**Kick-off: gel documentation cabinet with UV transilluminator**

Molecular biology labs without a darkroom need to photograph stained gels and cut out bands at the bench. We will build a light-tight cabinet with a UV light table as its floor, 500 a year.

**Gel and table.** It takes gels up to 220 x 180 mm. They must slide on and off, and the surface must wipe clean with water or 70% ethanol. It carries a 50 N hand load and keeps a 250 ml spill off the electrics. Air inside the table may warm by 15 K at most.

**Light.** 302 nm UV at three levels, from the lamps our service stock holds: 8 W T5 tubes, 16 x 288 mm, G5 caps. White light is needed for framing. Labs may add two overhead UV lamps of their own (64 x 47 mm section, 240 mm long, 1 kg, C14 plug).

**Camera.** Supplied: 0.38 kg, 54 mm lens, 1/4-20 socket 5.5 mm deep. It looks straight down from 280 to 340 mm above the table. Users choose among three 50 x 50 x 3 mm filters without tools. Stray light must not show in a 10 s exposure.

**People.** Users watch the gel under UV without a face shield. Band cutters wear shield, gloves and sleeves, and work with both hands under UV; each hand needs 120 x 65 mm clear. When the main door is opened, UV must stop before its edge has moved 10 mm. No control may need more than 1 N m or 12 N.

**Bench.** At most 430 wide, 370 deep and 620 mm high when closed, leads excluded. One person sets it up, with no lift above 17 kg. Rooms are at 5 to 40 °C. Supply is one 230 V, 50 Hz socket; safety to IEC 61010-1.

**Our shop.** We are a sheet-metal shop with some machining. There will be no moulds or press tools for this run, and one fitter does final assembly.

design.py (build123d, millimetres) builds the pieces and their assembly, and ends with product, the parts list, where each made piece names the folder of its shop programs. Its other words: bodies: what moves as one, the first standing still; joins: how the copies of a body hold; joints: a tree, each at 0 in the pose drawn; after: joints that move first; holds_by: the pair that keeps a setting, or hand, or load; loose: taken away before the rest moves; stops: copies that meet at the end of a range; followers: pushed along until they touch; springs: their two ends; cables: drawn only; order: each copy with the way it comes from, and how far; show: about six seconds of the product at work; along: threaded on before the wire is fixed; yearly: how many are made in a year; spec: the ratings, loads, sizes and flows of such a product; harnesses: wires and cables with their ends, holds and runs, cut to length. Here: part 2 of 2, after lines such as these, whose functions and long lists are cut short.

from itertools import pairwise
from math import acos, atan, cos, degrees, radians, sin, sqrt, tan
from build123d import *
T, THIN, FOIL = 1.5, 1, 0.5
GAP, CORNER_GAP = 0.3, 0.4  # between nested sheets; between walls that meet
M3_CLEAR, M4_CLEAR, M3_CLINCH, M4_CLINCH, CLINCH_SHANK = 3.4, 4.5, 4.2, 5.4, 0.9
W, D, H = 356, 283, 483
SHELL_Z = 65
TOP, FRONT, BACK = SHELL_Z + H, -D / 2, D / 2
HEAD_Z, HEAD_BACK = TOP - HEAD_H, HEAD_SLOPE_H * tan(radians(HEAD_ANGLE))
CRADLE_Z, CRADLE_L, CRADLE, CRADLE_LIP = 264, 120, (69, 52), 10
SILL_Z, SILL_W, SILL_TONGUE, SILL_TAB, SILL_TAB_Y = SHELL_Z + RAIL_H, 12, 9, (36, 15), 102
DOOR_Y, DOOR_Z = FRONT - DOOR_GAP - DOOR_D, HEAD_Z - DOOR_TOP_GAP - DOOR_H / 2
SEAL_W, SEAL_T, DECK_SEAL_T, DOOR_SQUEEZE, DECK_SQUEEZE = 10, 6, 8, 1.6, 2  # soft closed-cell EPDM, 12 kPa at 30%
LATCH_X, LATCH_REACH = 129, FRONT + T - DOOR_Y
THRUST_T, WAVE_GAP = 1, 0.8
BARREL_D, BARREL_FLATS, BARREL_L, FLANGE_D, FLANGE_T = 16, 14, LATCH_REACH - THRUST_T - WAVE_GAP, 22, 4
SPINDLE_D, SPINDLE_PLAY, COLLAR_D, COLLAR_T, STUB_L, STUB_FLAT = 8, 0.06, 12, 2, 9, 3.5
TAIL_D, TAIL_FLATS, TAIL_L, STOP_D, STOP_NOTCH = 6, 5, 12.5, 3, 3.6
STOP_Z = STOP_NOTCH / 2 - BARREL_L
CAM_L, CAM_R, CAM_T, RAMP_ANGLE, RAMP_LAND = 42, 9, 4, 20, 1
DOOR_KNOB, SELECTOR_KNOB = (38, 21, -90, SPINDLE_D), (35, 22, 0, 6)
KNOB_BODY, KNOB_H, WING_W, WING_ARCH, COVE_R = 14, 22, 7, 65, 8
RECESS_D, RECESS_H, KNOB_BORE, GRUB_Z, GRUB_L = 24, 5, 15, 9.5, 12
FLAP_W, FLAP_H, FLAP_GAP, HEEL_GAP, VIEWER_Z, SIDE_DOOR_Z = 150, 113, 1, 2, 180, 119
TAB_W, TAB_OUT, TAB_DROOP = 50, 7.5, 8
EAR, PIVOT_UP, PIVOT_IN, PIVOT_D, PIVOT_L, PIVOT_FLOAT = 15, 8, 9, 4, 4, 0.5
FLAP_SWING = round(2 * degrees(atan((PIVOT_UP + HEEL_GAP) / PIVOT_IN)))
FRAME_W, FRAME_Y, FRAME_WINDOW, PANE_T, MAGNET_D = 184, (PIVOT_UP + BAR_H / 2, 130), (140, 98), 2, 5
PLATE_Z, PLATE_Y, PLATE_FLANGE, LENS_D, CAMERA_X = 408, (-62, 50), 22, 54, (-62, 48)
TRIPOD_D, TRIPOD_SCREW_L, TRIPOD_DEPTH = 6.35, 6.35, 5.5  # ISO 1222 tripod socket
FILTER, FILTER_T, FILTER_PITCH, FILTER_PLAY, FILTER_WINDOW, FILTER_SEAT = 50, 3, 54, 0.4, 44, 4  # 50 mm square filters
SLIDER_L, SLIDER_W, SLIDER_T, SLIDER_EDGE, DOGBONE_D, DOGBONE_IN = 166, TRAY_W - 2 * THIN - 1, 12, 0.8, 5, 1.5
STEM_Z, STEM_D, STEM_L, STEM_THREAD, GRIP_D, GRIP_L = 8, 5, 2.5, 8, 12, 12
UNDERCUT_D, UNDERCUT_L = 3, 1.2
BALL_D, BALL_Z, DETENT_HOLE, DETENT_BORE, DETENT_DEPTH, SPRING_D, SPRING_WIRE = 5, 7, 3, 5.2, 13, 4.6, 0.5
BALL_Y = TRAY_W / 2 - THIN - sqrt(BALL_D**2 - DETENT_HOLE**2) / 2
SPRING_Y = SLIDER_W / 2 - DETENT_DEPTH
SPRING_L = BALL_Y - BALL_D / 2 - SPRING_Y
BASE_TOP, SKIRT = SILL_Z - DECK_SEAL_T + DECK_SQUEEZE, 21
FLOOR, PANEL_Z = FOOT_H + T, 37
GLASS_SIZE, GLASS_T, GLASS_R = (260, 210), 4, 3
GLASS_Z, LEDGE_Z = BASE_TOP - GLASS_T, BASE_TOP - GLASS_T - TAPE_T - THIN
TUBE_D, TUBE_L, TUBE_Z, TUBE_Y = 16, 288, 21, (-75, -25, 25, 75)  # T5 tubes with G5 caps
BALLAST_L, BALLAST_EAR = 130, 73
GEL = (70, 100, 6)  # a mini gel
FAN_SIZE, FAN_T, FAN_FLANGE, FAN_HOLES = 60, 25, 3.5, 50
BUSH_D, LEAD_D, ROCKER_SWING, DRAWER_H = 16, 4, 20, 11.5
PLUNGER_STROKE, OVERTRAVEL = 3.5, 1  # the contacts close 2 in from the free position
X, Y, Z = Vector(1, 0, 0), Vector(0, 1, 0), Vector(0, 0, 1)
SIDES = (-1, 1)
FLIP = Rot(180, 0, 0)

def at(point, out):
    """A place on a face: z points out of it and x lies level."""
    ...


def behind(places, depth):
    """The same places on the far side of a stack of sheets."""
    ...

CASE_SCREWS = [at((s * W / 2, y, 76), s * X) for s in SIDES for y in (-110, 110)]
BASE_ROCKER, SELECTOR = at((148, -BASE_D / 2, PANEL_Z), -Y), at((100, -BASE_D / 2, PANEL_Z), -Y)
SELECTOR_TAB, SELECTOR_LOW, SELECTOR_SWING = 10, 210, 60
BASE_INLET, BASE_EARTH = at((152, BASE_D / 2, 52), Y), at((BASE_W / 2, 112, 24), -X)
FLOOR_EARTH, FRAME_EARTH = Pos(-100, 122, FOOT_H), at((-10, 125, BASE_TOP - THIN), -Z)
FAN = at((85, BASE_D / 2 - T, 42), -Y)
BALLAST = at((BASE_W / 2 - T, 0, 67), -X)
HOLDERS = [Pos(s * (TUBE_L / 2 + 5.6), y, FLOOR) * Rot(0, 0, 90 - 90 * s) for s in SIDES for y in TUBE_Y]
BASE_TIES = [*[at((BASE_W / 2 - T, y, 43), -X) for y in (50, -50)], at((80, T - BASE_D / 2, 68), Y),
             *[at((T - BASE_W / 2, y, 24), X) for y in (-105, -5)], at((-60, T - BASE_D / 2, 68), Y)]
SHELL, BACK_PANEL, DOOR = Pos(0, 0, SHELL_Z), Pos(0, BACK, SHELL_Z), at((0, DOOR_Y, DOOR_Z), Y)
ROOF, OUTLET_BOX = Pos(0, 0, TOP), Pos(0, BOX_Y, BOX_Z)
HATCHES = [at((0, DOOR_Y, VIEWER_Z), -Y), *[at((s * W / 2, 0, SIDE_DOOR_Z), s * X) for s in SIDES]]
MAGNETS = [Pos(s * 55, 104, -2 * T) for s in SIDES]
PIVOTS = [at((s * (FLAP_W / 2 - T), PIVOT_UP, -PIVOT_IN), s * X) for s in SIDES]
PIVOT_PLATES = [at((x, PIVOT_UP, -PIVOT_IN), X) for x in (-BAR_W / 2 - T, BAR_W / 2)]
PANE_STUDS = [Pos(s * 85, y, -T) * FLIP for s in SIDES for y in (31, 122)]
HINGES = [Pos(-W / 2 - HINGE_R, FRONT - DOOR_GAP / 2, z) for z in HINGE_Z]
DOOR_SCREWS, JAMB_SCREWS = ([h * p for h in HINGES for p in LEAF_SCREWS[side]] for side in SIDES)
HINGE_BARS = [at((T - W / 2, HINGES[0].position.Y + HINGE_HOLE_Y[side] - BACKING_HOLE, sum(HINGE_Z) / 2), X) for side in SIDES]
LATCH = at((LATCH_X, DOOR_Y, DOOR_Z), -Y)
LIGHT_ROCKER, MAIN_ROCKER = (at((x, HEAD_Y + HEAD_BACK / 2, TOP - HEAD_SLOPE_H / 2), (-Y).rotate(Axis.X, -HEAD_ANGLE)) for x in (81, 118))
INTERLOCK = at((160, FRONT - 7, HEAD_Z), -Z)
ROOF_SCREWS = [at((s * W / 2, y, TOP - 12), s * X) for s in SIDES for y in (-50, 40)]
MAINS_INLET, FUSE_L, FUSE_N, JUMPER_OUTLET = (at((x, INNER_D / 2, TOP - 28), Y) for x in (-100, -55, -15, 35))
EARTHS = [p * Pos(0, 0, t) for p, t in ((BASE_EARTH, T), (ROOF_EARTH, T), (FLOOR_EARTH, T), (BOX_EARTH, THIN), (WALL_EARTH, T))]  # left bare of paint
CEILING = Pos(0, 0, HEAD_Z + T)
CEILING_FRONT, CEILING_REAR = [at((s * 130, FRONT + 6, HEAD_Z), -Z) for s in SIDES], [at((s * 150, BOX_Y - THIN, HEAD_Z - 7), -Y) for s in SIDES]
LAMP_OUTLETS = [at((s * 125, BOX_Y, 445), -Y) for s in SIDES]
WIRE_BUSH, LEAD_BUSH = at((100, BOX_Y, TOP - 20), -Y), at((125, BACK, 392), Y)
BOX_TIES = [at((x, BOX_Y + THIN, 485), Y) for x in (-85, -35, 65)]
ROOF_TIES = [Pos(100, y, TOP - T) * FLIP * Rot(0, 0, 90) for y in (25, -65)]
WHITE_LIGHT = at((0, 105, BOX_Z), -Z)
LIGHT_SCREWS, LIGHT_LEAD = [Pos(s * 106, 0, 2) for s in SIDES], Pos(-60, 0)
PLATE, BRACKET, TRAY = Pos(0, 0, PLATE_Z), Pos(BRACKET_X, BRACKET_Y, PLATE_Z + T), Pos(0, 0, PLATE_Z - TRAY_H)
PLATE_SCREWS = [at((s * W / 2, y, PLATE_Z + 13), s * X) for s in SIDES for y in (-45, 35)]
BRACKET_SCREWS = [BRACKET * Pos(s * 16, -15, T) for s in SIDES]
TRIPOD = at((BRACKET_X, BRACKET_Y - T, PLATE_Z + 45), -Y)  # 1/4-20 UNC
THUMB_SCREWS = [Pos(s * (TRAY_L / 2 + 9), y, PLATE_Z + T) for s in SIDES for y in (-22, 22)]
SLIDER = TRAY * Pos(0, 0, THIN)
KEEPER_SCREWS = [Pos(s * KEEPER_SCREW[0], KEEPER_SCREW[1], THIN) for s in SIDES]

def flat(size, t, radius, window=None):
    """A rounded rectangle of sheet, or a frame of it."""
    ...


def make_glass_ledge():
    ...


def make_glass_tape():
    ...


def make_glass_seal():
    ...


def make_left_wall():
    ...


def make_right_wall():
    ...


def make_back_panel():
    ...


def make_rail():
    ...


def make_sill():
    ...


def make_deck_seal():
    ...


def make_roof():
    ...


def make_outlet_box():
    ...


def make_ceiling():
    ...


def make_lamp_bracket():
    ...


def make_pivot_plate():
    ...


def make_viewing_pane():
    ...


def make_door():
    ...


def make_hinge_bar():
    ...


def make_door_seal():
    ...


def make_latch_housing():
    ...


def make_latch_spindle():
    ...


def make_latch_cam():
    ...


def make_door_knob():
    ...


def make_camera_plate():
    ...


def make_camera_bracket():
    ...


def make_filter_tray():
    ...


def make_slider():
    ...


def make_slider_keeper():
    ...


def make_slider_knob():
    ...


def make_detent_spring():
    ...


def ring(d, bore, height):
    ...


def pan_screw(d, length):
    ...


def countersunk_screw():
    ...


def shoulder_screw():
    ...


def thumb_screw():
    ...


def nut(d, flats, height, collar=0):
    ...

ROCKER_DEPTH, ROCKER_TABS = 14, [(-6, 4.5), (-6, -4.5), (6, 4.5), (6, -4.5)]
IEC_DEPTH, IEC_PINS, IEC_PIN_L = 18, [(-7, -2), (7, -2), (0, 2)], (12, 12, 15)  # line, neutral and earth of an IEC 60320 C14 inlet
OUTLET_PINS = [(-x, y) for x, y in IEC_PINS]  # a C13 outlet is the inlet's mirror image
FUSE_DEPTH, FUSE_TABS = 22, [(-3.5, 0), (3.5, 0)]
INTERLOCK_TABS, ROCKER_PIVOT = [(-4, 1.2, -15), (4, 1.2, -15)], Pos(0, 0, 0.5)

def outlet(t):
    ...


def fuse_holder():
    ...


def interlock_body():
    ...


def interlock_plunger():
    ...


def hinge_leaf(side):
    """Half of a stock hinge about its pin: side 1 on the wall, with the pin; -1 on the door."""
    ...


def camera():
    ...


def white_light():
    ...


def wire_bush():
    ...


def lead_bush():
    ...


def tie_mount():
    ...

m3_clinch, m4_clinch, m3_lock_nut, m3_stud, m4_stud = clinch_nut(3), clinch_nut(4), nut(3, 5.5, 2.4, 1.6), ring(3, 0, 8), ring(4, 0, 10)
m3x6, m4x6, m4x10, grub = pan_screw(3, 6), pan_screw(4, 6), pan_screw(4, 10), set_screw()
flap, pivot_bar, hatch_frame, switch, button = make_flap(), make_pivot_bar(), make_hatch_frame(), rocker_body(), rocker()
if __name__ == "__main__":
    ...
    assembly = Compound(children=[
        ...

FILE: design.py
        Pos(0, 0, LEDGE_Z) * make_glass_ledge(),  # Glass ledge-1
        Pos(0, 0, LEDGE_Z + THIN) * make_glass_tape(),  # Glass tape-1
        Pos(0, 0, LEDGE_Z + THIN) * make_glass_seal(),  # Glass seal-1
        Pos(0, 0, GLASS_Z) * flat(GLASS_SIZE, GLASS_T, GLASS_R),  # Filter glass-1
        Pos(0, 0, BASE_TOP) * flat(GEL[:2], GEL[2], 1),  # Gel-1
        SHELL * make_left_wall(),  # Left wall-1
        SHELL * make_right_wall(),  # Right wall-1
        BACK_PANEL * make_back_panel(),  # Back panel-1
        *[p * make_rail() for p in (Pos(0, FRONT, SHELL_Z), Pos(0, FRONT, HEAD_Z) * Rot(0, 180, 0))],  # Rail
        *[Pos(s * (W / 2 - T), 0, CRADLE_Z) * Rot(0, 0, 90 + 90 * s) * make_lamp_bracket() for s in SIDES],  # Lamp bracket
        Pos(0, 0, SILL_Z) * make_sill(),  # Sill-1
        Pos(0, 0, SILL_Z - DECK_SEAL_T) * make_deck_seal(),  # Deck seal-1
        *[p * ring(9, 4.3, 0.8) for p in CASE_SCREWS],  # Case washer
        *[p * Pos(0, 0, 0.8) * m4x10 for p in CASE_SCREWS],  # Case screw
        *[h * Pos(0, 0, -2 * T) * hatch_frame for h in HATCHES],  # Hatch frame
        *[h * pivot_bar for h in HATCHES],  # Pivot bar
        *[h * p * make_pivot_plate() for h in HATCHES for p in PIVOT_PLATES],  # Pivot plate
        *[h * flap for h in HATCHES],  # Flap
        *[h * p * FLIP * m3_clinch for h in HATCHES for p in PIVOTS],  # Pivot nut
        *[h * p * Pos(0, 0, CLINCH_SHANK) * shoulder_screw() for h in HATCHES for p in PIVOTS],  # Pivot screw
        *[h * p * ring(MAGNET_D, 0, T) for h in HATCHES for p in MAGNETS],  # Magnet
        DOOR * make_door(),  # Door-1
        at((0, DOOR_Y + T, (SHELL_Z + HEAD_Z) / 2), Y) * make_door_seal(),  # Door seal-1
        HATCHES[0] * Pos(0, 0, -2 * T - PANE_T) * make_viewing_pane(),  # Viewing pane-1
        *[HATCHES[0] * p * ring(3, 0, 10) for p in PANE_STUDS],  # Pane stud
        *[HATCHES[0] * p * Pos(0, 0, T + PANE_T) * ring(7, 3.2, 0.5) for p in PANE_STUDS],  # Pane washer
        *[HATCHES[0] * p * Pos(0, 0, T + PANE_T + 0.5) * m3_lock_nut for p in PANE_STUDS],  # Pane nut
        *[p * hinge_leaf(1) for p in HINGES],  # Hinge wall leaf
        *[p * hinge_leaf(-1) for p in HINGES],  # Hinge door leaf
        *[p * countersunk_screw() for p in DOOR_SCREWS + JAMB_SCREWS],  # Hinge screw
        *[p * make_hinge_bar() for p in HINGE_BARS],  # Hinge bar
        LATCH * make_latch_housing(),  # Latch housing-1
        LATCH * FLIP * Pos(0, 0, T) * ring(30, 17, 3),  # Latch washer-1
        LATCH * FLIP * Pos(0, 0, T + 3) * nut(BARREL_D, 24, 8),  # Latch nut-1
        LATCH * make_latch_spindle(),  # Latch spindle-1
        LATCH * at((-3.5, 0, STOP_Z), X) * ring(STOP_D, 1.8, 10),  # Stop pin-1
        LATCH * FLIP * Pos(0, 0, BARREL_L) * ring(16, 8.1, THRUST_T),  # Thrust washer-1
        LATCH * Pos(0, 0, -LATCH_REACH) * ring(16, 8.4, 0.5),  # Wave washer-1
        LATCH * Pos(0, 0, -LATCH_REACH - CAM_T) * make_latch_cam(),  # Latch cam-1
        LATCH * FLIP * Pos(0, 0, LATCH_REACH + CAM_T) * nut(TAIL_D, 10, 5.2, 1.8),  # Cam nut-1
        LATCH * Pos(0, 0, 1) * make_door_knob(),  # Door knob-1
        LATCH * at((-STUB_FLAT - GRUB_L, 0, 1 + GRUB_Z), -X) * grub,  # Set screw-2
        PLATE * make_camera_plate(),  # Camera plate-1
        *[p * m4x6 for p in PLATE_SCREWS],  # Plate screw
        *[p * m4_clinch for p in behind(PLATE_SCREWS, 2 * T + GAP) + behind(BRACKET_SCREWS, 2 * T)],  # Plate nut
        BRACKET * make_camera_bracket(),  # Camera bracket-1
        *[p * m4x6 for p in BRACKET_SCREWS],  # Bracket screw
        PLATE * camera(),  # Camera-1
        TRIPOD * pan_screw(TRIPOD_D, TRIPOD_SCREW_L),  # Camera screw-1
        TRAY * make_filter_tray(),  # Filter tray-1
        *[p * thumb_screw() for p in THUMB_SCREWS],  # Thumb screw
        *[p * m4_clinch for p in behind(THUMB_SCREWS, T + THIN)],  # Tray nut
        SLIDER * make_slider(),  # Slider-1
        SLIDER * Pos(0, 0, SLIDER_T) * make_slider_keeper(),  # Slider keeper-1
        *[SLIDER * Pos(0, 0, SLIDER_T) * p * pan_screw(3, 8) for p in KEEPER_SCREWS],  # Keeper screw
        SLIDER * at((0, -SLIDER_W / 2, STEM_Z), -Y) * make_slider_knob(),  # Slider knob-1
        SLIDER * at((0, SPRING_Y, BALL_Z), Y) * make_detent_spring(),  # Detent spring-1
        SLIDER * Pos(0, BALL_Y, BALL_Z) * Sphere(BALL_D / 2),  # Detent ball-1
        SLIDER * Pos(0, 0, SLIDER_T - FILTER_SEAT) * flat((FILTER, FILTER), FILTER_T, 0.5),  # Emission filter-1
        ROOF * make_roof(),  # Roof-1
        *[p * m4x6 for p in ROOF_SCREWS],  # Roof screw
        *[p * m4_clinch for p in behind(ROOF_SCREWS, 2 * T + GAP)],  # Roof nut
        OUTLET_BOX * make_outlet_box(),  # Outlet box-1
        CEILING * make_ceiling(),  # Ceiling-1
        *[p * m3_clinch for p in behind(CEILING_FRONT, T + THIN) + behind(CEILING_REAR, 2 * THIN)],  # Ceiling nut
        *[p * ring(6, 3.2, 0.4) for p in CEILING_FRONT + CEILING_REAR],  # Ceiling washer
        *[p * Pos(0, 0, 0.4) * m3x6 for p in CEILING_FRONT + CEILING_REAR],  # Ceiling screw
        LIGHT_ROCKER * switch,  # Light switch-1
        LIGHT_ROCKER * ROCKER_PIVOT * button,  # Light rocker-1
        INTERLOCK * interlock_body(),  # Interlock switch-1
        INTERLOCK * interlock_plunger(),  # Interlock plunger-1
        *[p * fuse_holder() for p in (FUSE_L, FUSE_N)],  # Fuse holder
        JUMPER_OUTLET * outlet(T),  # Jumper outlet-1
        *[p * outlet(THIN) for p in LAMP_OUTLETS],  # Lamp outlet
        WHITE_LIGHT * white_light(),  # White lamp-1
        *[WHITE_LIGHT * p * m3x6 for p in LIGHT_SCREWS],  # Lamp screw
        *[WHITE_LIGHT * p * m3_clinch for p in behind(LIGHT_SCREWS, 2 + THIN)],  # Lamp nut
        WIRE_BUSH * wire_bush(),  # Wire bush-1
        LEAD_BUSH * lead_bush(),  # Lead bush-1
        *[p * tie_mount() for p in BASE_TIES + BOX_TIES + ROOF_TIES],  # Tie mount
    ])


def each(name, first, last=None):
    """Copies 1 to first of a piece, or first to last."""
    return [f"{name}-{k}" for k in (range(first, last + 1) if last else range(1, first + 1))]


def put(copies, way=None, travel=30, **more):
    step = {"put": [copies] if isinstance(copies, str) else copies, **more}
    return step | {"from": way, "travel": travel} if way else step


def spot(place, *point):
    return (place * Pos(*point)).position


def facing(place, way=Z):
    return spot(place, *way) - place.position


def made(name, material, finish, **more):
    return {name: {"folder": name.lower().replace(" ", "_"), "material": material, "finish": finish, **more}}


def unit(name, finish, grams, material="PA6 V0", **more):
    return {"bought": name, "finish": finish, "material": material, "grams": grams, **more}


def thread(male, d, pitch, start, end):
    return [{"male": male, "d": d, "pitch": pitch, "from": start, "to": end}]


def spades(copy, place, depth, points, names):
    return {"on": copy, "by": "spade 4.8", "at": spot(place, 0, 0, -depth), "out": -facing(place), "pins": {n: spot(place, *p, -depth) for n, p in zip(names, points)}}


def terminal(copy, by, point, out, row=Z, pitch=5):
    return {"on": copy, "by": by, "at": point, "out": out, "row": row, "pitch": pitch}


def earth(k, out):
    return terminal(f"Earth stud-{k}", "ring M4", spot(EARTHS[k - 1], 0, 0, 0.5), out, facing(EARTHS[k - 1]))


def tie(k):
    place = (BASE_TIES + BOX_TIES + ROOF_TIES)[k - 1]
    return {"tie": f"Tie mount-{k}", "at": spot(place, 0, 0, 8), "along": facing(place, X)}


def wires(amps, size, *rows):
    return [[net, start, end, f"{size} {colour}", amps] for net, start, end, colour in map(str.split, rows)]


def camera_lead(name, plug, side, z, length):
    """A lead from the camera's side, behind its plate and out through the bush."""
    bore = spot(LEAD_BUSH, side * (LEAD_D / 2 + 1), 0, -1)
    return {"name": name, "after": "@shelf",
            "ends": {"camera": {"on": "Camera-1", "by": plug, "at": spot(PLATE, CAMERA_X[1], 0, z), "out": X, "row": Y}, "out": {"by": "open", "at": bore + Y * 40, "out": -Y}},
            "holds": {"bush": {"by": "Lead bush-1", "at": bore, "along": Y, "after": "Lead bush-1"}},
            "runs": [["camera", length, [bore.X, 35, PLATE_Z + 20], [bore.X, 80, bore.Z], "bush", 40, "out"]],
            "cables": [{"kind": name, "d": LEAD_D, "from": "camera", "to": "out", "amps": 0.5}]}


def act(name, joint, grip, point, by, curve, hold="Chassis-1"):
    return {"act": name, "joint": joint, "from": curve[0][0], "to": curve[-1][0], "grip": grip, "at": point, "hold": hold, "by": by, "curve": curve, "source": "worked"}


def rocker_act(joint, grip, place, swing=ROCKER_SWING):
    curve = [[0, 0], [0.35 * swing, 4.5], [0.6 * swing, 0], [0.85 * swing, -1], [swing, 2]]
    return act("key press", joint, grip, spot(place, 0, 5, 4), ["over-centre spring of the bought switch"], curve)


def flap_act(name, joint, k):
    magnets = each("Magnet", 2 * k - 1, 2 * k)
    return act(name, joint, f"Flap-{k}", spot(HATCHES[k - 1], 0, FLAP_H - 3, TAB_OUT + 3), magnets, [[0, 8], [1, 1.5], [3, 0.2], [45, -0.7], [FLAP_SWING, -1]])


def bar_group(k):
    across = facing(HATCHES[k - 1], X)
    return {"group": f"bar{k}", "steps": [put(f"Pivot bar-{k}"), put(f"Pivot plate-{2 * k - 1}", -across), put(f"Pivot plate-{2 * k}", across)]}


def hatch_steps(k):
    """Flap k goes in from outside and takes its pivot screws from behind."""
    out, across = facing(HATCHES[k - 1]), facing(HATCHES[k - 1], X)
    return [put(each("Magnet", 2 * k - 1, 2 * k), -out, 10),
            {"group": f"flap{k}", "steps": [put(f"Flap-{k}"), put(f"Pivot nut-{2 * k - 1}", across), put(f"Pivot nut-{2 * k}", -across)]}, put(f"@flap{k}", out),
            put(f"Pivot screw-{2 * k - 1}", path=[across * -10, out * -30]), put(f"Pivot screw-{2 * k}", path=[across * 10, out * -30])]


STEEL, WHITE, BLACK, BLACK_PLASTIC = "steel DC01", "#e4e2dc paint", "#161616 paint", "#141414 plastic"
POWER_SWITCH, LIGHT_SWITCH = "rocker switch two-pole on-off 250 V 10 A, snap-in", "rocker switch two-pole on-off-on 250 V 10 A, snap-in"
SELECTOR_SWITCH, DOOR_SWITCH = "rotary switch 1 x 3 with detents and stops, 600 V 1 A", "door interlock switch, sprung plunger, 250 V 5 A, snap-in"
LAMP_WIRE, DOOR_OPEN = "AWG22 600 V", {"latch": 90, "door": 115}
HINGE, OUTLET = "butt hinge 25 x 26, black zinc", "IEC 60320 C13 outlet 250 V 10 A, snap-in"
STANDARD = {"CLINCH M4": ["Case nut", "Plate nut", "Tray nut", "Roof nut"], "CLINCH M3": ["Lamp nut", "Pivot nut", "Ceiling nut"],
            "STUD M3x8": ["Base stud"], "STUD M3x10": ["Pane stud", "Fan stud"], "STUD M4x10": ["Earth stud"], "STANDOFF M3x8": ["Standoff"],
            "ISO10511 M3": ["Ballast nut", "Reflector nut", "Pane nut", "Fan nut"], "ISO10511 M4": ["Earth nut"], "ISO7040 M6": ["Cam nut"],
            "ISO4035 M10x0.75": ["Selector nut"], "ISO4035 M16x1": ["Latch nut"], "ISO7089 M3": ["Pane washer"], "ISO7089 M4": ["Case washer"], "ISO7089 M16": ["Latch washer"],
            "DIN137 M8": ["Wave washer"], "ISO7045 M3x6": ["Board screw", "Lamp screw", "Ceiling screw"], "ISO7045 M3x8": ["Keeper screw"],
            "ISO7045 M4x6": ["Plate screw", "Bracket screw", "Roof screw"], "ISO7045 M4x10": ["Case screw"], "ISO4026 M4x12": ["Set screw"],
            "MAGNET 5x1.5": ["Magnet"], "BALL 5": ["Detent ball"]}

product = {
    "name": "Gel documentation cabinet with UV transilluminator",
    "yearly": 500,
    "pieces": {
        **made("Chassis", STEEL, BLACK), **made("Foot bar", "rubber EPDM", "black rubber"),
        **made("Main reflector", "aluminium 1050-H14", "aluminium"), **made("Side reflector", "aluminium 1050-H14", "aluminium"),
        **made("Filter frame", "stainless steel 304", "stainless steel"), **made("Glass tape", "rubber EPDM", "black rubber"),
        **made("Glass ledge", "stainless steel 304", "stainless steel"), **made("Glass seal", "silicone", "black rubber"), **made("Dimmer board", "FR4", "green"),
        **made("Selector knob", "acetal (POM)", "#222222 plastic", threads=thread(False, 4, 0.7, [-3, 0, GRUB_Z], [-SELECTOR_KNOB[0] / 2, 0, GRUB_Z])),
        **made("Left wall", STEEL, WHITE, inside=BLACK), **made("Right wall", STEEL, WHITE, inside=BLACK), **made("Back panel", STEEL, WHITE, inside=BLACK),
        **made("Rail", STEEL, WHITE), **made("Roof", STEEL, WHITE), **made("Door", STEEL, WHITE, inside=BLACK),
        **made("Flap", STEEL, WHITE), **made("Hatch frame", STEEL, BLACK), **made("Pivot bar", STEEL, BLACK), **made("Viewing pane", "PC", "clear"),
        **made("Hinge bar", "mild steel S235", BLACK), **made("Lamp bracket", STEEL, BLACK), **made("Outlet box", STEEL, BLACK), **made("Ceiling", STEEL, BLACK),
        **made("Pivot plate", STEEL, BLACK), **made("Sill", STEEL, BLACK), **made("Door seal", "foam", "black foam"), **made("Deck seal", "foam", "black foam"),
        **made("Latch housing", "brass C360", "chrome"), **made("Latch spindle", "stainless steel 303", "stainless steel"),
        **made("Latch cam", "stainless steel 304", "stainless steel"),
        **made("Door knob", "acetal (POM)", BLACK_PLASTIC, threads=thread(False, 4, 0.7, [-STUB_FLAT, 0, GRUB_Z], [-DOOR_KNOB[0] / 2, 0, GRUB_Z])),
        **made("Camera plate", STEEL, BLACK), **made("Camera bracket", STEEL, BLACK), **made("Filter tray", STEEL, BLACK),
        **made("Slider", "acetal (POM)", BLACK_PLASTIC, threads=thread(False, 4, 0.7, [0, -SLIDER_W / 2, STEM_Z], [0, STEM_THREAD + 1 - SLIDER_W / 2, STEM_Z])),
        **made("Slider keeper", STEEL, BLACK), **made("Detent spring", "spring steel", "steel"),
        **made("Slider knob", "aluminium 6061-T6", "aluminium", threads=thread(True, 4, 0.7, [0, 0, -STEM_THREAD], [0, 0, -UNDERCUT_L])),
        **{name: {"bought": size} for size, names in STANDARD.items() for name in names},
        "Hinge screw": {"bought": "ISO10642 M3x10", "finish": "blackened steel"},
        "Stop pin": unit("slotted spring pin ISO 8752 3x10", "steel", 0.3, "spring steel"),
        "Thrust washer": unit("precision shim washer 8 x 16 x 1, thickness within 0.05", "steel", 1.2, "steel"),
        "Pivot screw": unit("shoulder screw 4 x 4, M3 with locking patch", "stainless steel", 1, "stainless steel 303", threads=thread(True, 3, 0.5, [0, 0, 0], [0, 0, -4])),
        "Thumb screw": unit("plastic-headed thumb screw M4x6", BLACK_PLASTIC, 2, "steel", threads=thread(True, 4, 0.7, [0, 0, 0], [0, 0, -6])),
        "Camera screw": unit("pan head screw 1/4-20 UNC x 1/4", "zinc steel", 4, "steel", threads=thread(True, TRIPOD_D, 1.27, [0, 0, 0], [0, 0, -TRIPOD_SCREW_L])),
        "Camera": unit("compact USB camera 18 MP with zoom and close-up lens, 7.4 V 3 W", "#26262a plastic", 380, "PC",
                       threads=thread(False, TRIPOD_D, 1.27, spot(PLATE.inverse() * TRIPOD, 0, 0, -T), spot(PLATE.inverse() * TRIPOD, 0, 0, -T - TRIPOD_DEPTH))),
        "Emission filter": unit("optical bandpass filter 50 x 50 x 3, orange", "#e8701a glass", 19, "glass"),
        "Filter glass": unit("optical UV bandpass filter 260 x 210 x 4, ZWB3 glass, passes 302 nm and blocks visible light", "#2a1245 glass", 560, "glass"),
        "Gel": unit("agarose gel 70 x 100", "#f0a070 plastic", 42, "agarose", prop=True),
        "UV tube": unit("UV lamp T5 G5 302 nm 8 W", "white glass", 28, "glass"),
        "Tube holder": unit("G5 twist-lock lamp holder with shunted spring contacts, snap-in", "white plastic", 4, "PC V0"),
        "Ballast": unit("electronic ballast 230 V 36 W for four 8 W tubes, instant start, 40 kHz, four lamp leads and a common", BLACK_PLASTIC, 150),
        "Fan": unit("EC fan 60 x 60 x 25, 230 V 2 W, double insulated, with leads", BLACK_PLASTIC, 70, "PBT-GF30 V0"),
        "White lamp": unit("white LED batten lamp 230 V 4 W, double insulated", "white plastic", 50, "PC V0"),
        "Inlet": unit("IEC 60320 C14 inlet 250 V 10 A, snap-in", BLACK_PLASTIC, 10),
        "Fused inlet": unit("IEC 60320 C14 inlet with fuse drawer and fuse 5 x 20, 250 V 1 A, snap-in", BLACK_PLASTIC, 14),
        "Jumper outlet": unit(OUTLET, BLACK_PLASTIC, 14), "Lamp outlet": unit(OUTLET, BLACK_PLASTIC, 14),
        "Fuse holder": unit("capped fuse holder with fuse 5 x 20, 250 V 2 A, snap-in", BLACK_PLASTIC, 7),
        "Power switch": unit(POWER_SWITCH, BLACK_PLASTIC, 8), "Power rocker": unit(POWER_SWITCH, "#0c8a68 plastic", 2),
        "Light switch": unit(LIGHT_SWITCH, BLACK_PLASTIC, 8), "Light rocker": unit(LIGHT_SWITCH, "#222222 plastic", 2),
        "Interlock switch": unit(DOOR_SWITCH, BLACK_PLASTIC, 5), "Interlock plunger": unit(DOOR_SWITCH, BLACK_PLASTIC, 0.5),
        "Selector switch": unit(SELECTOR_SWITCH, BLACK_PLASTIC, 18, threads=thread(True, 10, 0.75, [0, 0, -T], [0, 0, 5.5])),
        "Selector shaft": unit(SELECTOR_SWITCH, "steel", 5, "steel"),
        "Hinge wall leaf": unit(HINGE, BLACK, 13, "zinc"), "Hinge door leaf": unit(HINGE, BLACK, 11, "zinc"),
        "Earth washer": unit("serrated lock washer DIN 6798 A M4", "zinc steel", 0.2, "steel"),
        "Ceiling washer": unit("serrated lock washer DIN 6798 A M3", "zinc steel", 0.06, "steel"),  # bites through the coat, to earth the ceiling
        "Earth tab": unit("stud-welding tab 6.3 x 0.8", "stainless steel", 0.6, "stainless steel 304"),
        "Tie mount": unit("self-adhesive cable tie mount 13 x 13", BLACK_PLASTIC, 0.4, "ABS"),
        "Wire bush": unit("snap bushing 16", BLACK_PLASTIC, 1, "PA6"), "Lead bush": unit("split strain-relief bushing for two 4 mm leads", BLACK_PLASTIC, 2, "PA6"),
    },
    "bodies": {
        "frame": ["Chassis-1"],
        "door": ["Door-1", "Door seal-1", "Viewing pane-1", "Hatch frame-1", "Pivot bar-1", "Latch housing-1", "Latch washer-1", "Latch nut-1", "Thrust washer-1",
                 *each("Pivot plate", 2), *each("Magnet", 2), *each("Pane stud", 4), *each("Pane washer", 4), *each("Pane nut", 4),
                 *each("Hinge door leaf", 2), *each("Hinge screw", 4), "Hinge bar-1"],
        "latch": ["Latch spindle-1", "Stop pin-1", "Wave washer-1", "Latch cam-1", "Cam nut-1", "Door knob-1", "Set screw-2"],
        **{name: [f"Flap-{k}", *each("Pivot nut", 2 * k - 1, 2 * k), *each("Pivot screw", 2 * k - 1, 2 * k)] for k, name in enumerate(("viewer", "left door", "right door"), 1)},
        "slider": ["Slider-1", "Slider keeper-1", "Slider knob-1", "Detent spring-1", "Emission filter-1", *each("Keeper screw", 2)],
        "ball": ["Detent ball-1"], "plunger": ["Interlock plunger-1"], "gel": ["Gel-1"],
        "selector": ["Selector shaft-1", "Selector knob-1", "Set screw-1"],
        "base rocker": ["Power rocker-1"], "main rocker": ["Power rocker-2"], "light rocker": ["Light rocker-1"],
    },
    "joins": [[copy, on, how] for how, on, copies in [
        ("weld", "Left wall-1", each("Rail", 2)), ("weld", "Right wall-1", each("Rail", 2)),  # TIG, ground flush
        ("weld", "Left wall-1", ["Back panel-1", "Lamp bracket-1", "Hatch frame-2", "Pivot bar-2"]),  # spot welds
        ("weld", "Right wall-1", ["Back panel-1", "Lamp bracket-2", "Hatch frame-3", "Pivot bar-3"]),  # spot welds
        ("weld", "Door-1", ["Hatch frame-1", "Pivot bar-1"]), ("weld", "Roof-1", ["Outlet box-1"]),  # spot welds
        ("weld", "Door-1", ["Hinge bar-1"]), ("weld", "Left wall-1", ["Hinge bar-2"]),  # TIG stitches
        ("weld", "Sill-1", ["Left wall-1", "Right wall-1", "Back panel-1", "Rail-1"]), ("weld", "Filter frame-1", ["Glass ledge-1"]),  # spot welds
        *[("weld", f"Pivot bar-{k}", each("Pivot plate", 2 * k - 1, 2 * k)) for k in (1, 2, 3)],  # TIG, in a jig
        ("weld", "Filter frame-1", ["Earth tab-1"]),  # stud weld
        ("press", "Chassis-1", each("Case nut", 4) + each("Base stud", 4) + each("Fan stud", 2) + each("Standoff", 2) + ["Earth stud-1", "Earth stud-3"]),
        ("press", "Left wall-1", ["Earth stud-5"]), ("press", "Hatch frame-1", each("Pane stud", 4)),
        ("press", "Roof-1", each("Roof nut", 4) + ["Earth stud-2"]), ("press", "Outlet box-1", each("Lamp nut", 2) + each("Ceiling nut", 3, 4) + ["Earth stud-4"]),
        ("press", "Ceiling-1", each("Ceiling nut", 2)),
        ("press", "Camera plate-1", each("Plate nut", 6)), ("press", "Filter tray-1", each("Tray nut", 4)), ("press", "Latch spindle-1", ["Stop pin-1"]),
        *[("press", f"Flap-{k}", each("Pivot nut", 2 * k - 1, 2 * k)) for k in (1, 2, 3)],
        *[("glue", f"Hatch frame-{k}", each("Magnet", 2 * k - 1, 2 * k)) for k in (1, 2, 3)],
        ("glue", "Chassis-1", each("Foot bar", 2) + each("Tie mount", 6)), ("glue", "Outlet box-1", each("Tie mount", 7, 9)), ("glue", "Roof-1", each("Tie mount", 10, 11)),
        ("glue", "Door-1", ["Door seal-1"]), ("glue", "Sill-1", ["Deck seal-1"]),
        ("glue", "Glass tape-1", ["Glass ledge-1"]), ("glue", "Glass seal-1", ["Filter frame-1", "Filter glass-1"]),
        ("snap", "Chassis-1", ["Fused inlet-1", "Power switch-1", *each("Tube holder", 8)]), ("snap", "Back panel-1", ["Lead bush-1"]),
        ("snap", "Roof-1", ["Inlet-1", "Power switch-2", "Light switch-1", "Interlock switch-1", "Jumper outlet-1", *each("Fuse holder", 2)]),
        ("snap", "Outlet box-1", ["Wire bush-1", *each("Lamp outlet", 2)]),
        *[("snap", f"UV tube-{k}", [f"Tube holder-{k}", f"Tube holder-{k + 4}"]) for k in (1, 2, 3, 4)],  # a quarter turn behind sprung contacts
        ("rests", "Main reflector-1", each("Side reflector", 2)), ("rests", "Slider-1", ["Emission filter-1"]),
    ] for copy in copies],
    "joints": [
        {"name": "door", "type": "hinge", "on": "frame", "moves": "door", "at": HINGES[0].position, "axis": -Z, "range": [0, 180], "after": {"latch": 90}, "holds_by": "hand"},
        {"name": "latch", "type": "hinge", "on": "door", "moves": "latch", "at": LATCH.position, "axis": -Y, "range": [0, 90], "holds_by": ["Wave washer-1", "Thrust washer-1"]},
        # The side doors are for cutting bands under UV, in gloves and face shield, and so have no interlock
        *[{"name": name, "type": "hinge", "on": on, "moves": name, "at": spot(h, 0, PIVOT_UP, -PIVOT_IN), "axis": facing(h, X), "range": [0, FLAP_SWING],
           "holds_by": [f"Magnet-{2 * k - 1}", f"Flap-{k}"]} for k, name, on, h in zip((1, 2, 3), ("viewer", "left door", "right door"), ("door", "frame", "frame"), HATCHES)],
        {"name": "filter", "type": "slide", "on": "frame", "moves": "slider", "at": SLIDER.position, "axis": X, "range": [-FILTER_PITCH, FILTER_PITCH], "after": DOOR_OPEN,
         "holds_by": ["Detent ball-1", "Filter tray-1"]},
        {"name": "detent", "type": "slide", "on": "slider", "moves": "ball", "at": spot(SLIDER, 0, BALL_Y, BALL_Z), "axis": Y, "range": [-1, 0]},
        {"name": "interlock", "type": "slide", "on": "frame", "moves": "plunger", "at": INTERLOCK.position, "axis": -Z, "range": [-OVERTRAVEL, PLUNGER_STROKE]},
        {"name": "gel", "type": "slide", "on": "frame", "moves": "gel", "at": [0, 0, BASE_TOP], "axis": Z, "range": [0, 30], "after": DOOR_OPEN, "loose": True},
        {"name": "intensity", "type": "hinge", "on": "frame", "moves": "selector", "at": SELECTOR.position, "axis": Y, "range": [0, SELECTOR_SWING], "holds_by": ["Selector shaft-1", "Selector switch-1"]},
        *[{"name": name, "type": "hinge", "on": "frame", "moves": name, "at": (p * ROCKER_PIVOT).position, "axis": -X, "range": [start, start + ROCKER_SWING], "holds_by": pair}
          for name, p, start, pair in [("base rocker", BASE_ROCKER, 0, ["Power rocker-1", "Power switch-1"]), ("main rocker", MAIN_ROCKER, 0, ["Power rocker-2", "Power switch-2"]),
                                       ("light rocker", LIGHT_ROCKER, -ROCKER_SWING / 2, ["Light rocker-1", "Light switch-1"])]],
    ],
    "stops": [
        *[{"joint": "latch", "at": a, "between": ["Stop pin-1", "Latch housing-1"]} for a in (0, 90)],
        *[{"joint": "filter", "at": s * FILTER_PITCH, "between": ["Slider knob-1", "Filter tray-1"]} for s in SIDES],
        {"joint": "door", "at": 180, "between": ["Hinge door leaf-1", "Hinge wall leaf-1"]},
        *[{"joint": name, "at": a, "between": [f"Flap-{k}", stop]} for k, name, wall in ((1, "viewer", "Door-1"), (2, "left door", "Left wall-1"), (3, "right door", "Right wall-1"))
          for a, stop in ((0, f"Hatch frame-{k}"), (FLAP_SWING, wall))],
    ],
    "followers": [{"joint": "detent", "between": ["Detent ball-1", "Filter tray-1"], "toward": 1},
                  {"joint": "interlock", "between": ["Interlock plunger-1", "Door-1"], "toward": 1}],
    "springs": [{"copy": "Detent spring-1", "from": ["slider", spot(SLIDER, 0, SPRING_Y, BALL_Z)], "to": ["ball", spot(SLIDER, 0, SPRING_Y + SPRING_L, BALL_Z)]}],
    "order": [  # each steel piece or weldment is coated before anything soft, plastic or magnetic goes on
        put("Chassis-1"),
        put(each("Case nut", 2), X), put(each("Case nut", 3, 4), -X), put([*each("Base stud", 2), "Earth stud-1"], X),
        put([*each("Base stud", 3, 4), *each("Standoff", 2), "Earth stud-3"], -Z), put(each("Fan stud", 2), Y), put(each("Foot bar", 2), -Z),
        *[put(f"Tie mount-{k}", facing(p)) for k, p in enumerate(BASE_TIES, 1)],
        put("Fan-1", path=[Y * -20, Z * 90]), *[put(f"Fan nut-{k}", path=[Y * -7, X * 15 * s, Z * 90]) for k, s in enumerate(SIDES, 1)],
        put("Earth washer-1", -X), put("Earth washer-3", Z), put("Fused inlet-1", Y, 40), put(["Power switch-1", "Power rocker-1"], -Y, 40),
        put(["Selector switch-1", "Selector shaft-1"], path=[Y * 25, Z * 100]), put("Selector nut-1", -Y), put("Selector knob-1", -Y),
        put("Set screw-1", facing(SELECTOR * Rot(0, 0, SELECTOR_LOW), -X), 16),
        put("Dimmer board-1", Z, 100), put(each("Board screw", 2), Z, 100), put(each("Tube holder", 8), Z, 100),
        put("Ballast-1", path=[X * -20, Z * 60]), put(each("Ballast nut", 2), -X), put("Earth nut-1", -X), put("Earth nut-3", Z),
        put("Main reflector-1", Z, 100), put(each("Reflector nut", 2), Z, 100),
        *[put(f"UV tube-{k}", Z, 100, turn={"at": [0, y, FLOOR + TUBE_Z], "axis": X, "angle": 90}) for k, y in enumerate(TUBE_Y, 1)],
        put(each("Side reflector", 2), Z, 100),
        {"group": "lid", "steps": [put("Filter frame-1"), put("Glass ledge-1", -Z), put("Earth tab-1", -Z),
                                   put("Glass tape-1", Z), put("Filter glass-1", Z), put("Glass seal-1", in_place="poured")]}, put("@lid", Z, 40),
        put("Gel-1", Z),  # in use it is laid in through the door
        {"group": "door", "steps": [
            put("Hatch frame-1"), put(each("Pane stud", 4), -Y), put("Door-1", -Y), bar_group(1), put("@bar1", Y), put("Hinge bar-1", path=[X * 10, Y * 30]),
            *hatch_steps(1), put("Viewing pane-1", Y), put(each("Pane washer", 4), Y), put(each("Pane nut", 4), Y), put("Door seal-1", Y),
            put("Latch housing-1", -Y), put("Latch washer-1", Y), put("Latch nut-1", Y), put("Latch spindle-1", -Y, 50), put("Stop pin-1", path=[X * 14, Y * 30]),
            put("Door knob-1", -Y), put("Set screw-2", -X, 20),
            *[put([f"Hinge door leaf-{k}", f"Hinge wall leaf-{k}"], -X) for k in (1, 2)], put(each("Hinge screw", 4), -X)]},
        {"group": "slider", "steps": [
            put("Slider-1"), put("Slider keeper-1", Z), put(each("Keeper screw", 2), Z), put("Detent spring-1", Y), put("Detent ball-1", Y), put("Emission filter-1", Z),
            {"group": "pan", "steps": [put("Filter tray-1"), put(each("Tray nut", 4), -Z, 50)]},
            put("@pan", -Z, 50, aside={"Detent ball-1": -Y}), put("Slider knob-1", -Y)]},
        {"group": "shelf", "steps": [
            put("Camera plate-1"), put(each("Plate nut", 2), X), put(each("Plate nut", 3, 4), -X), put(each("Plate nut", 5, 6), -Z),
            put("Camera bracket-1", Z), put(each("Bracket screw", 2), Z, 70), put("Camera-1", Z, 80), put("Camera screw-1", -Y),
            put("@slider", -Z, 50), put(each("Thumb screw", 4), Z)]},
        {"group": "roof", "steps": [
            put("Roof-1"), put(each("Roof nut", 2), X), put(each("Roof nut", 3, 4), -X), put("Earth stud-2", Y),
            {"group": "box", "steps": [put("Outlet box-1"), put([*each("Lamp nut", 2), "Earth stud-4"], Z), put(each("Ceiling nut", 3, 4), Y)]}, put("@box", -Z, 70),
            put(each("Tie mount", 7, 9), path=[Y * 20, Z * -30, Y * 70]), put(each("Tie mount", 10, 11), -Z), put("Earth washer-2", path=[Y * -20, Z * -50, Y * 60]),
            put(["Inlet-1", "Jumper outlet-1", *each("Fuse holder", 2)], Y, 40), put(["Wire bush-1", *each("Lamp outlet", 2)], -Y, 40),
            put(["Power switch-2", "Power rocker-2"], facing(MAIN_ROCKER), 40), put(["Light switch-1", "Light rocker-1"], facing(LIGHT_ROCKER), 40),
            put(["Interlock switch-1", "Interlock plunger-1"], -Z),
            put("White lamp-1", -Z), put(each("Lamp screw", 2), -Z), put("Earth nut-2", path=[Y * -20, Z * -50, Y * 60]),
            {"group": "guard", "steps": [put("Ceiling-1"), put(each("Ceiling nut", 2), Z)]}, put("@guard", -X, W),
            put(each("Ceiling washer", 2), -Z), put(each("Ceiling screw", 2), -Z), put(each("Ceiling washer", 3, 4), -Y), put(each("Ceiling screw", 3, 4), -Y),
            put("Earth washer-4", -Z), put("Earth nut-4", -Z)]},
        {"group": "cabinet", "steps": [
            {"group": "jamb", "steps": [put("Left wall-1"), put("Earth stud-5", -X), put("Hinge bar-2", X)]},
            put("Back panel-1"), put("@jamb", -X), put("Right wall-1", X), put("Sill-1", -Z, 50), put(each("Rail", 2), -Y),
            put(["Lamp bracket-1", "Hatch frame-2"], X), bar_group(2), put("@bar2", X), put(["Lamp bracket-2", "Hatch frame-3"], -X), bar_group(3), put("@bar3", -X),
            *hatch_steps(2), *hatch_steps(3), put("Deck seal-1", -Z, 40),
            put("@door", path=[X * -0.5, Y * -60]), put(each("Hinge screw", 5, 8), -X),
            put("Thrust washer-1", Y), put("Wave washer-1", Y), put("Latch cam-1", Y), put("Cam nut-1", Y),
            put("@shelf", Z, 200), put(each("Plate screw", 2), -X), put(each("Plate screw", 3, 4), X), put("Lead bush-1", Y),
            put("@roof", Z, 170), put(each("Roof screw", 2), -X), put(each("Roof screw", 3, 4), X),
            *[put(name, path=[X * W / 2, Z * -H]) for name in ("Earth washer-5", "Earth nut-5")]]},
        put("@cabinet", Z, 50), *[step for name in ("Case washer", "Case screw") for step in (put(each(name, 2), -X), put(each(name, 3, 4), X))],
    ],

    "harnesses": [
        {"name": "Base mains", "after": "Ballast nut-2",
         "ends": {"inlet": spades("Fused inlet-1", BASE_INLET, IEC_DEPTH, IEC_PINS, "LNE"), "switch": spades("Power switch-1", BASE_ROCKER, ROCKER_DEPTH, ROCKER_TABS, "1234"),
                  "earth": earth(1, -Y), "ballast": terminal("Ballast-1", "spring", spot(BALLAST, -BALLAST_L / 2, 0, 13), Y),
                  "fan": terminal("Fan-1", "lead", spot(FAN, FAN_SIZE / 2, 17, FAN_T - 2), X, pitch=3)},
         "holds": {"t1": tie(1), "t2": tie(2)},
         "runs": [["inlet", 65, "t1", 105, "t2", 70, "switch"], ["inlet", 60, [160, 88, 38], "earth"], ["ballast", 60, [163, 82, 56], "t1"], ["fan", 110, [140, 114, 68], [156, 92, 66], "t1"]],
         "wires": wires(0.3, "0.75 mm2", "L inlet.L switch.1 brown", "N inlet.N switch.3 blue", "L_ON switch.2 ballast.1 brown", "N_ON switch.4 ballast.2 blue", "PE inlet.E earth.1 green-yellow")
         + wires(0.02, "AWG22", "L_ON switch.2 fan.1 black", "N_ON switch.4 fan.2 black")},
        {"name": "Frame earth", "after": "Ballast nut-2",
         "ends": {"chassis": earth(3, X), "frame": terminal("Earth tab-1", "spade 6.3", spot(FRAME_EARTH, 0, 0, 9), -Z, X)},
         "runs": [["chassis", 170, [0, 122, 14], [15, 122, 40], "frame"]], "wires": wires(0.3, "0.75 mm2", "PE chassis.1 frame.1 green-yellow")},
        {"name": "Selector", "after": "Tube holder-8",  # lug 3 is the wiper
         "ends": {"board": {"board": "Dimmer board-1", "ref": "J2"}, "switch": terminal("Selector switch-1", "solder", spot(SELECTOR, -17, 0, -T - 8.5), -X, pitch=4.5)},
         "runs": [["board", 90, [30, -130, 38], "switch"]],
         "wires": wires(0.6, LAMP_WIRE, "BANK board.1 switch.3 black", "MID board.2 switch.2 orange", "COMMON board.3 switch.1 yellow")},
        {"name": "Tubes", "after": "Tube holder-8",
         "ends": {"ballast": terminal("Ballast-1", "spring", spot(BALLAST, BALLAST_L / 2, 0, 13), -Y, pitch=4) | {"after": "Ballast nut-2"},
                  "board": {"board": "Dimmer board-1", "ref": "J1"},
                  **{f"h{k}": terminal(f"Tube holder-{k}", "spring", spot(HOLDERS[k - 1], 0, 9, 8), -Y) for k in (1, 2, 3, 4)},
                  **{f"h{k}": terminal(f"Tube holder-{k}", "spring", spot(HOLDERS[k - 1], 5, 0, 8), X) for k in (5, 6, 7, 8)}},
         "holds": {**{f"t{k}": tie(k) for k in (3, 4, 5, 6)}, "corner": {"at": [158, -100, 67], "along": -Y}, "fork": {"at": [-165, -55, 24], "along": Y}},
         "runs": [["ballast", 35, "corner", 100, [145, -124, 69], "t3", 148, "t6", 140, [-125, -128, 55], [-155, -124, 26], "t4", 52, "fork", 52, "t5", 80, [-164, 35, 20], "h4"],
                  ["t3", 75, "board"], ["t4", 31, "h1"], ["fork", 28, "h2"], ["t5", 31, "h3"],
                  ["corner", 85, [168, -112, 52], [169, -92, 24], "h5", 65, "h6", 65, "h7", 65, "h8"]],
         "wires": wires(0.15, LAMP_WIRE, *[f"TUBE{k} ballast.{k} h{k}.1 blue" for k in (1, 2, 3, 4)])
         + wires(0.6, LAMP_WIRE, "COMMON ballast.5 board.1 yellow", "BANK board.2 h5.1 black", *[f"BANK h{k}.1 h{k + 1}.1 black" for k in (5, 6, 7)])},
        {"name": "Cabinet mains", "after": "Lamp screw-2",
         "ends": {"inlet": spades("Inlet-1", MAINS_INLET, IEC_DEPTH, IEC_PINS, "LNE"), "jumper": spades("Jumper outlet-1", JUMPER_OUTLET, IEC_DEPTH, OUTLET_PINS, "LNE"),
                  **{f"fuse{k}": spades(f"Fuse holder-{k}", p, FUSE_DEPTH, FUSE_TABS, "12") for k, p in enumerate((FUSE_L, FUSE_N), 1)},
                  **{f"outlet{k}": spades(f"Lamp outlet-{k}", p, IEC_DEPTH, OUTLET_PINS, "LNE") for k, p in enumerate(LAMP_OUTLETS, 1)},
                  "main": spades("Power switch-2", MAIN_ROCKER, ROCKER_DEPTH, ROCKER_TABS, "1234"), "light": spades("Light switch-1", LIGHT_ROCKER, ROCKER_DEPTH, ROCKER_TABS, "1234"),
                  "door": terminal("Interlock switch-1", "spade 4.8", spot(INTERLOCK, 0, *INTERLOCK_TABS[0][1:]), Y, X, 8),
                  "earth": earth(2, -Z), "lamp": terminal("White lamp-1", "lead", spot(WHITE_LIGHT * LIGHT_LEAD, 0, 0, -4), Z, X, 3)},
         "holds": {f"t{k}": tie(k) for k in range(7, 12)},
         "runs": [["inlet", 70, [-108, 86, 500], "t7", 52, "t8", 105, "t9", 145, [100, 100, 505], spot(WIRE_BUSH, 0, 0, -8), spot(WIRE_BUSH, 0, 0, 8), "t10", 95, "t11", 75, "main"],
                  ["earth", 110, [-130, 100, 486], "t7"], ["outlet1", 100, [-128, 112, 465], [-112, 84, 478], "t7"], ["fuse1", 65, [-58, 86, 502], "t8"], ["lamp", 100, [-60, 90, 465], "t8"],
                  ["fuse2", 65, [-12, 86, 502], "t8"], ["jumper", 80, [38, 86, 502], "t9"], ["outlet2", 110, [125, 114, 465], [95, 86, 478], "t9"], ["t11", 75, "light"], ["t11", 110, "door"]],
         "wires": wires(1, "0.75 mm2", "L inlet.L fuse1.1 brown", "N inlet.N fuse2.1 blue", "L_FUSED fuse1.2 main.1 brown", "N_FUSED fuse2.2 main.3 blue",
                        "L_ON main.2 door.1 brown", "L_ON main.2 light.1 brown", "L_WHITE light.2 lamp.1 grey", "L_UV door.2 jumper.L black", "L_UV door.2 light.3 black",
                        "L_OVERHEAD light.4 outlet2.L violet", "L_OVERHEAD outlet2.L outlet1.L violet",
                        "N_ON main.4 jumper.N blue", "N_ON jumper.N outlet2.N blue", "N_ON outlet2.N outlet1.N blue", "N_ON outlet1.N lamp.2 blue",
                        "PE inlet.E earth.1 green-yellow", "PE earth.1 jumper.E green-yellow", "PE jumper.E outlet2.E green-yellow", "PE outlet2.E outlet1.E green-yellow")},
        {"name": "Shell earth", "after": "Earth washer-4", "ends": {"box": earth(4, -X), "wall": earth(5, Y) | {"after": "Earth washer-5"}},
         "runs": [["box", 70, [-167, 105, 395], "wall"]], "wires": wires(1, "0.75 mm2", "PE box.1 wall.1 green-yellow")},
        camera_lead("USB cable", "micro USB", -1, 54, 210), camera_lead("Camera power cable", "barrel", 1, 38, 195),
        {"name": "Jumper cord",
         "ends": {"cabinet": {"on": "Jumper outlet-1", "by": "C14", "at": spot(JUMPER_OUTLET, 0, 0, 2), "out": Y, "row": X},
                  "base": {"on": "Fused inlet-1", "by": "C13", "at": spot(BASE_INLET, 0, 0, 2), "out": Y, "row": X}},
         "runs": [["cabinet", 550, [50, 235, 450], [135, 235, 120], "base"]],
         "cables": [{"kind": "3x0.75 mains cable, C14 to C13", "d": 6, "from": "cabinet", "to": "base", "amps": 0.3}]},
    ],
    "spec": {
        "size": [None, None, TOP], "grams": 19000, "volts": 230, "watts": 45, "range_c": [5, 40],
        "mates": [["Camera-1", "1/4-20"]], "wetted": ["Filter glass-1", "Filter frame-1", "Glass seal-1"], "meets": ["water", "ethanol"],
        "loads": [{"on": "Filter glass-1", "newtons": 50, "way": -Z}],
        "acts": [
            rocker_act("main rocker", "Power rocker-2", MAIN_ROCKER),
            act("turn the latch open", "latch", "Door knob-1", spot(LATCH, 14, 0, KNOB_H - 3), [["Latch cam-1", "Right wall-1"], ["Door seal-1", "Right wall-1"], "Wave washer-1"],
                [[0, 600], [26, 560], [40, 150], [85, 130], [90, 300]]),
            act("swing the door open", "door", "Door knob-1", spot(LATCH, 0, 0, KNOB_BODY), [["Hinge door leaf-1", "Hinge wall leaf-1"], ["Interlock plunger-1", "Door-1"]],
                [[0, 2], [2, 0.5], [115, 0.5]]),
            act("lift", "gel", "Gel-1", [0, -30, BASE_TOP + GEL[2] - 1], ["adhesion of the wet gel"], [[0, 1], [2, 0.4], [30, 0.4]]),
            act("choose the next filter", "filter", "Slider knob-1", spot(SLIDER, 0, -SLIDER_W / 2 - STEM_L - GRIP_L / 2, STEM_Z), ["Detent spring-1", ["Detent ball-1", "Filter tray-1"]],
                [[0, 7], [1.5, 2], [FILTER_PITCH - 2, 2], [FILTER_PITCH - 0.5, -1], [FILTER_PITCH, 0]]),
            rocker_act("light rocker", "Light rocker-1", LIGHT_ROCKER, ROCKER_SWING / 2),
            rocker_act("base rocker", "Power rocker-1", BASE_ROCKER),
            act("knob detent", "intensity", "Selector knob-1", spot(SELECTOR * Rot(0, 0, SELECTOR_LOW), 13, 0, KNOB_H - 3), ["detents of the bought switch"],
                [[0, 0], [8, 150], [22, -40], [30, 0], [38, 150], [52, -40], [SELECTOR_SWING, 0]]),
            flap_act("open the viewing flap", "viewer", 1), flap_act("open the left side door", "left door", 2), flap_act("open the right side door", "right door", 3),
        ],
    },
    "show": [
        {"move": {"main rocker": ROCKER_SWING, "latch": 90}, "seconds": 0.6}, {"move": {"door": 115}, "seconds": 1.2},
        {"move": {"filter": FILTER_PITCH}, "seconds": 0.5}, {"move": {"filter": 0}, "seconds": 0.5}, {"move": {"door": 0}, "seconds": 1},
        {"move": {"latch": 0, "base rocker": ROCKER_SWING, "intensity": SELECTOR_SWING}, "seconds": 0.6}, {"light": True, "seconds": 0.4},
        {"move": {"viewer": FLAP_SWING}, "seconds": 1.2},
    ],
}
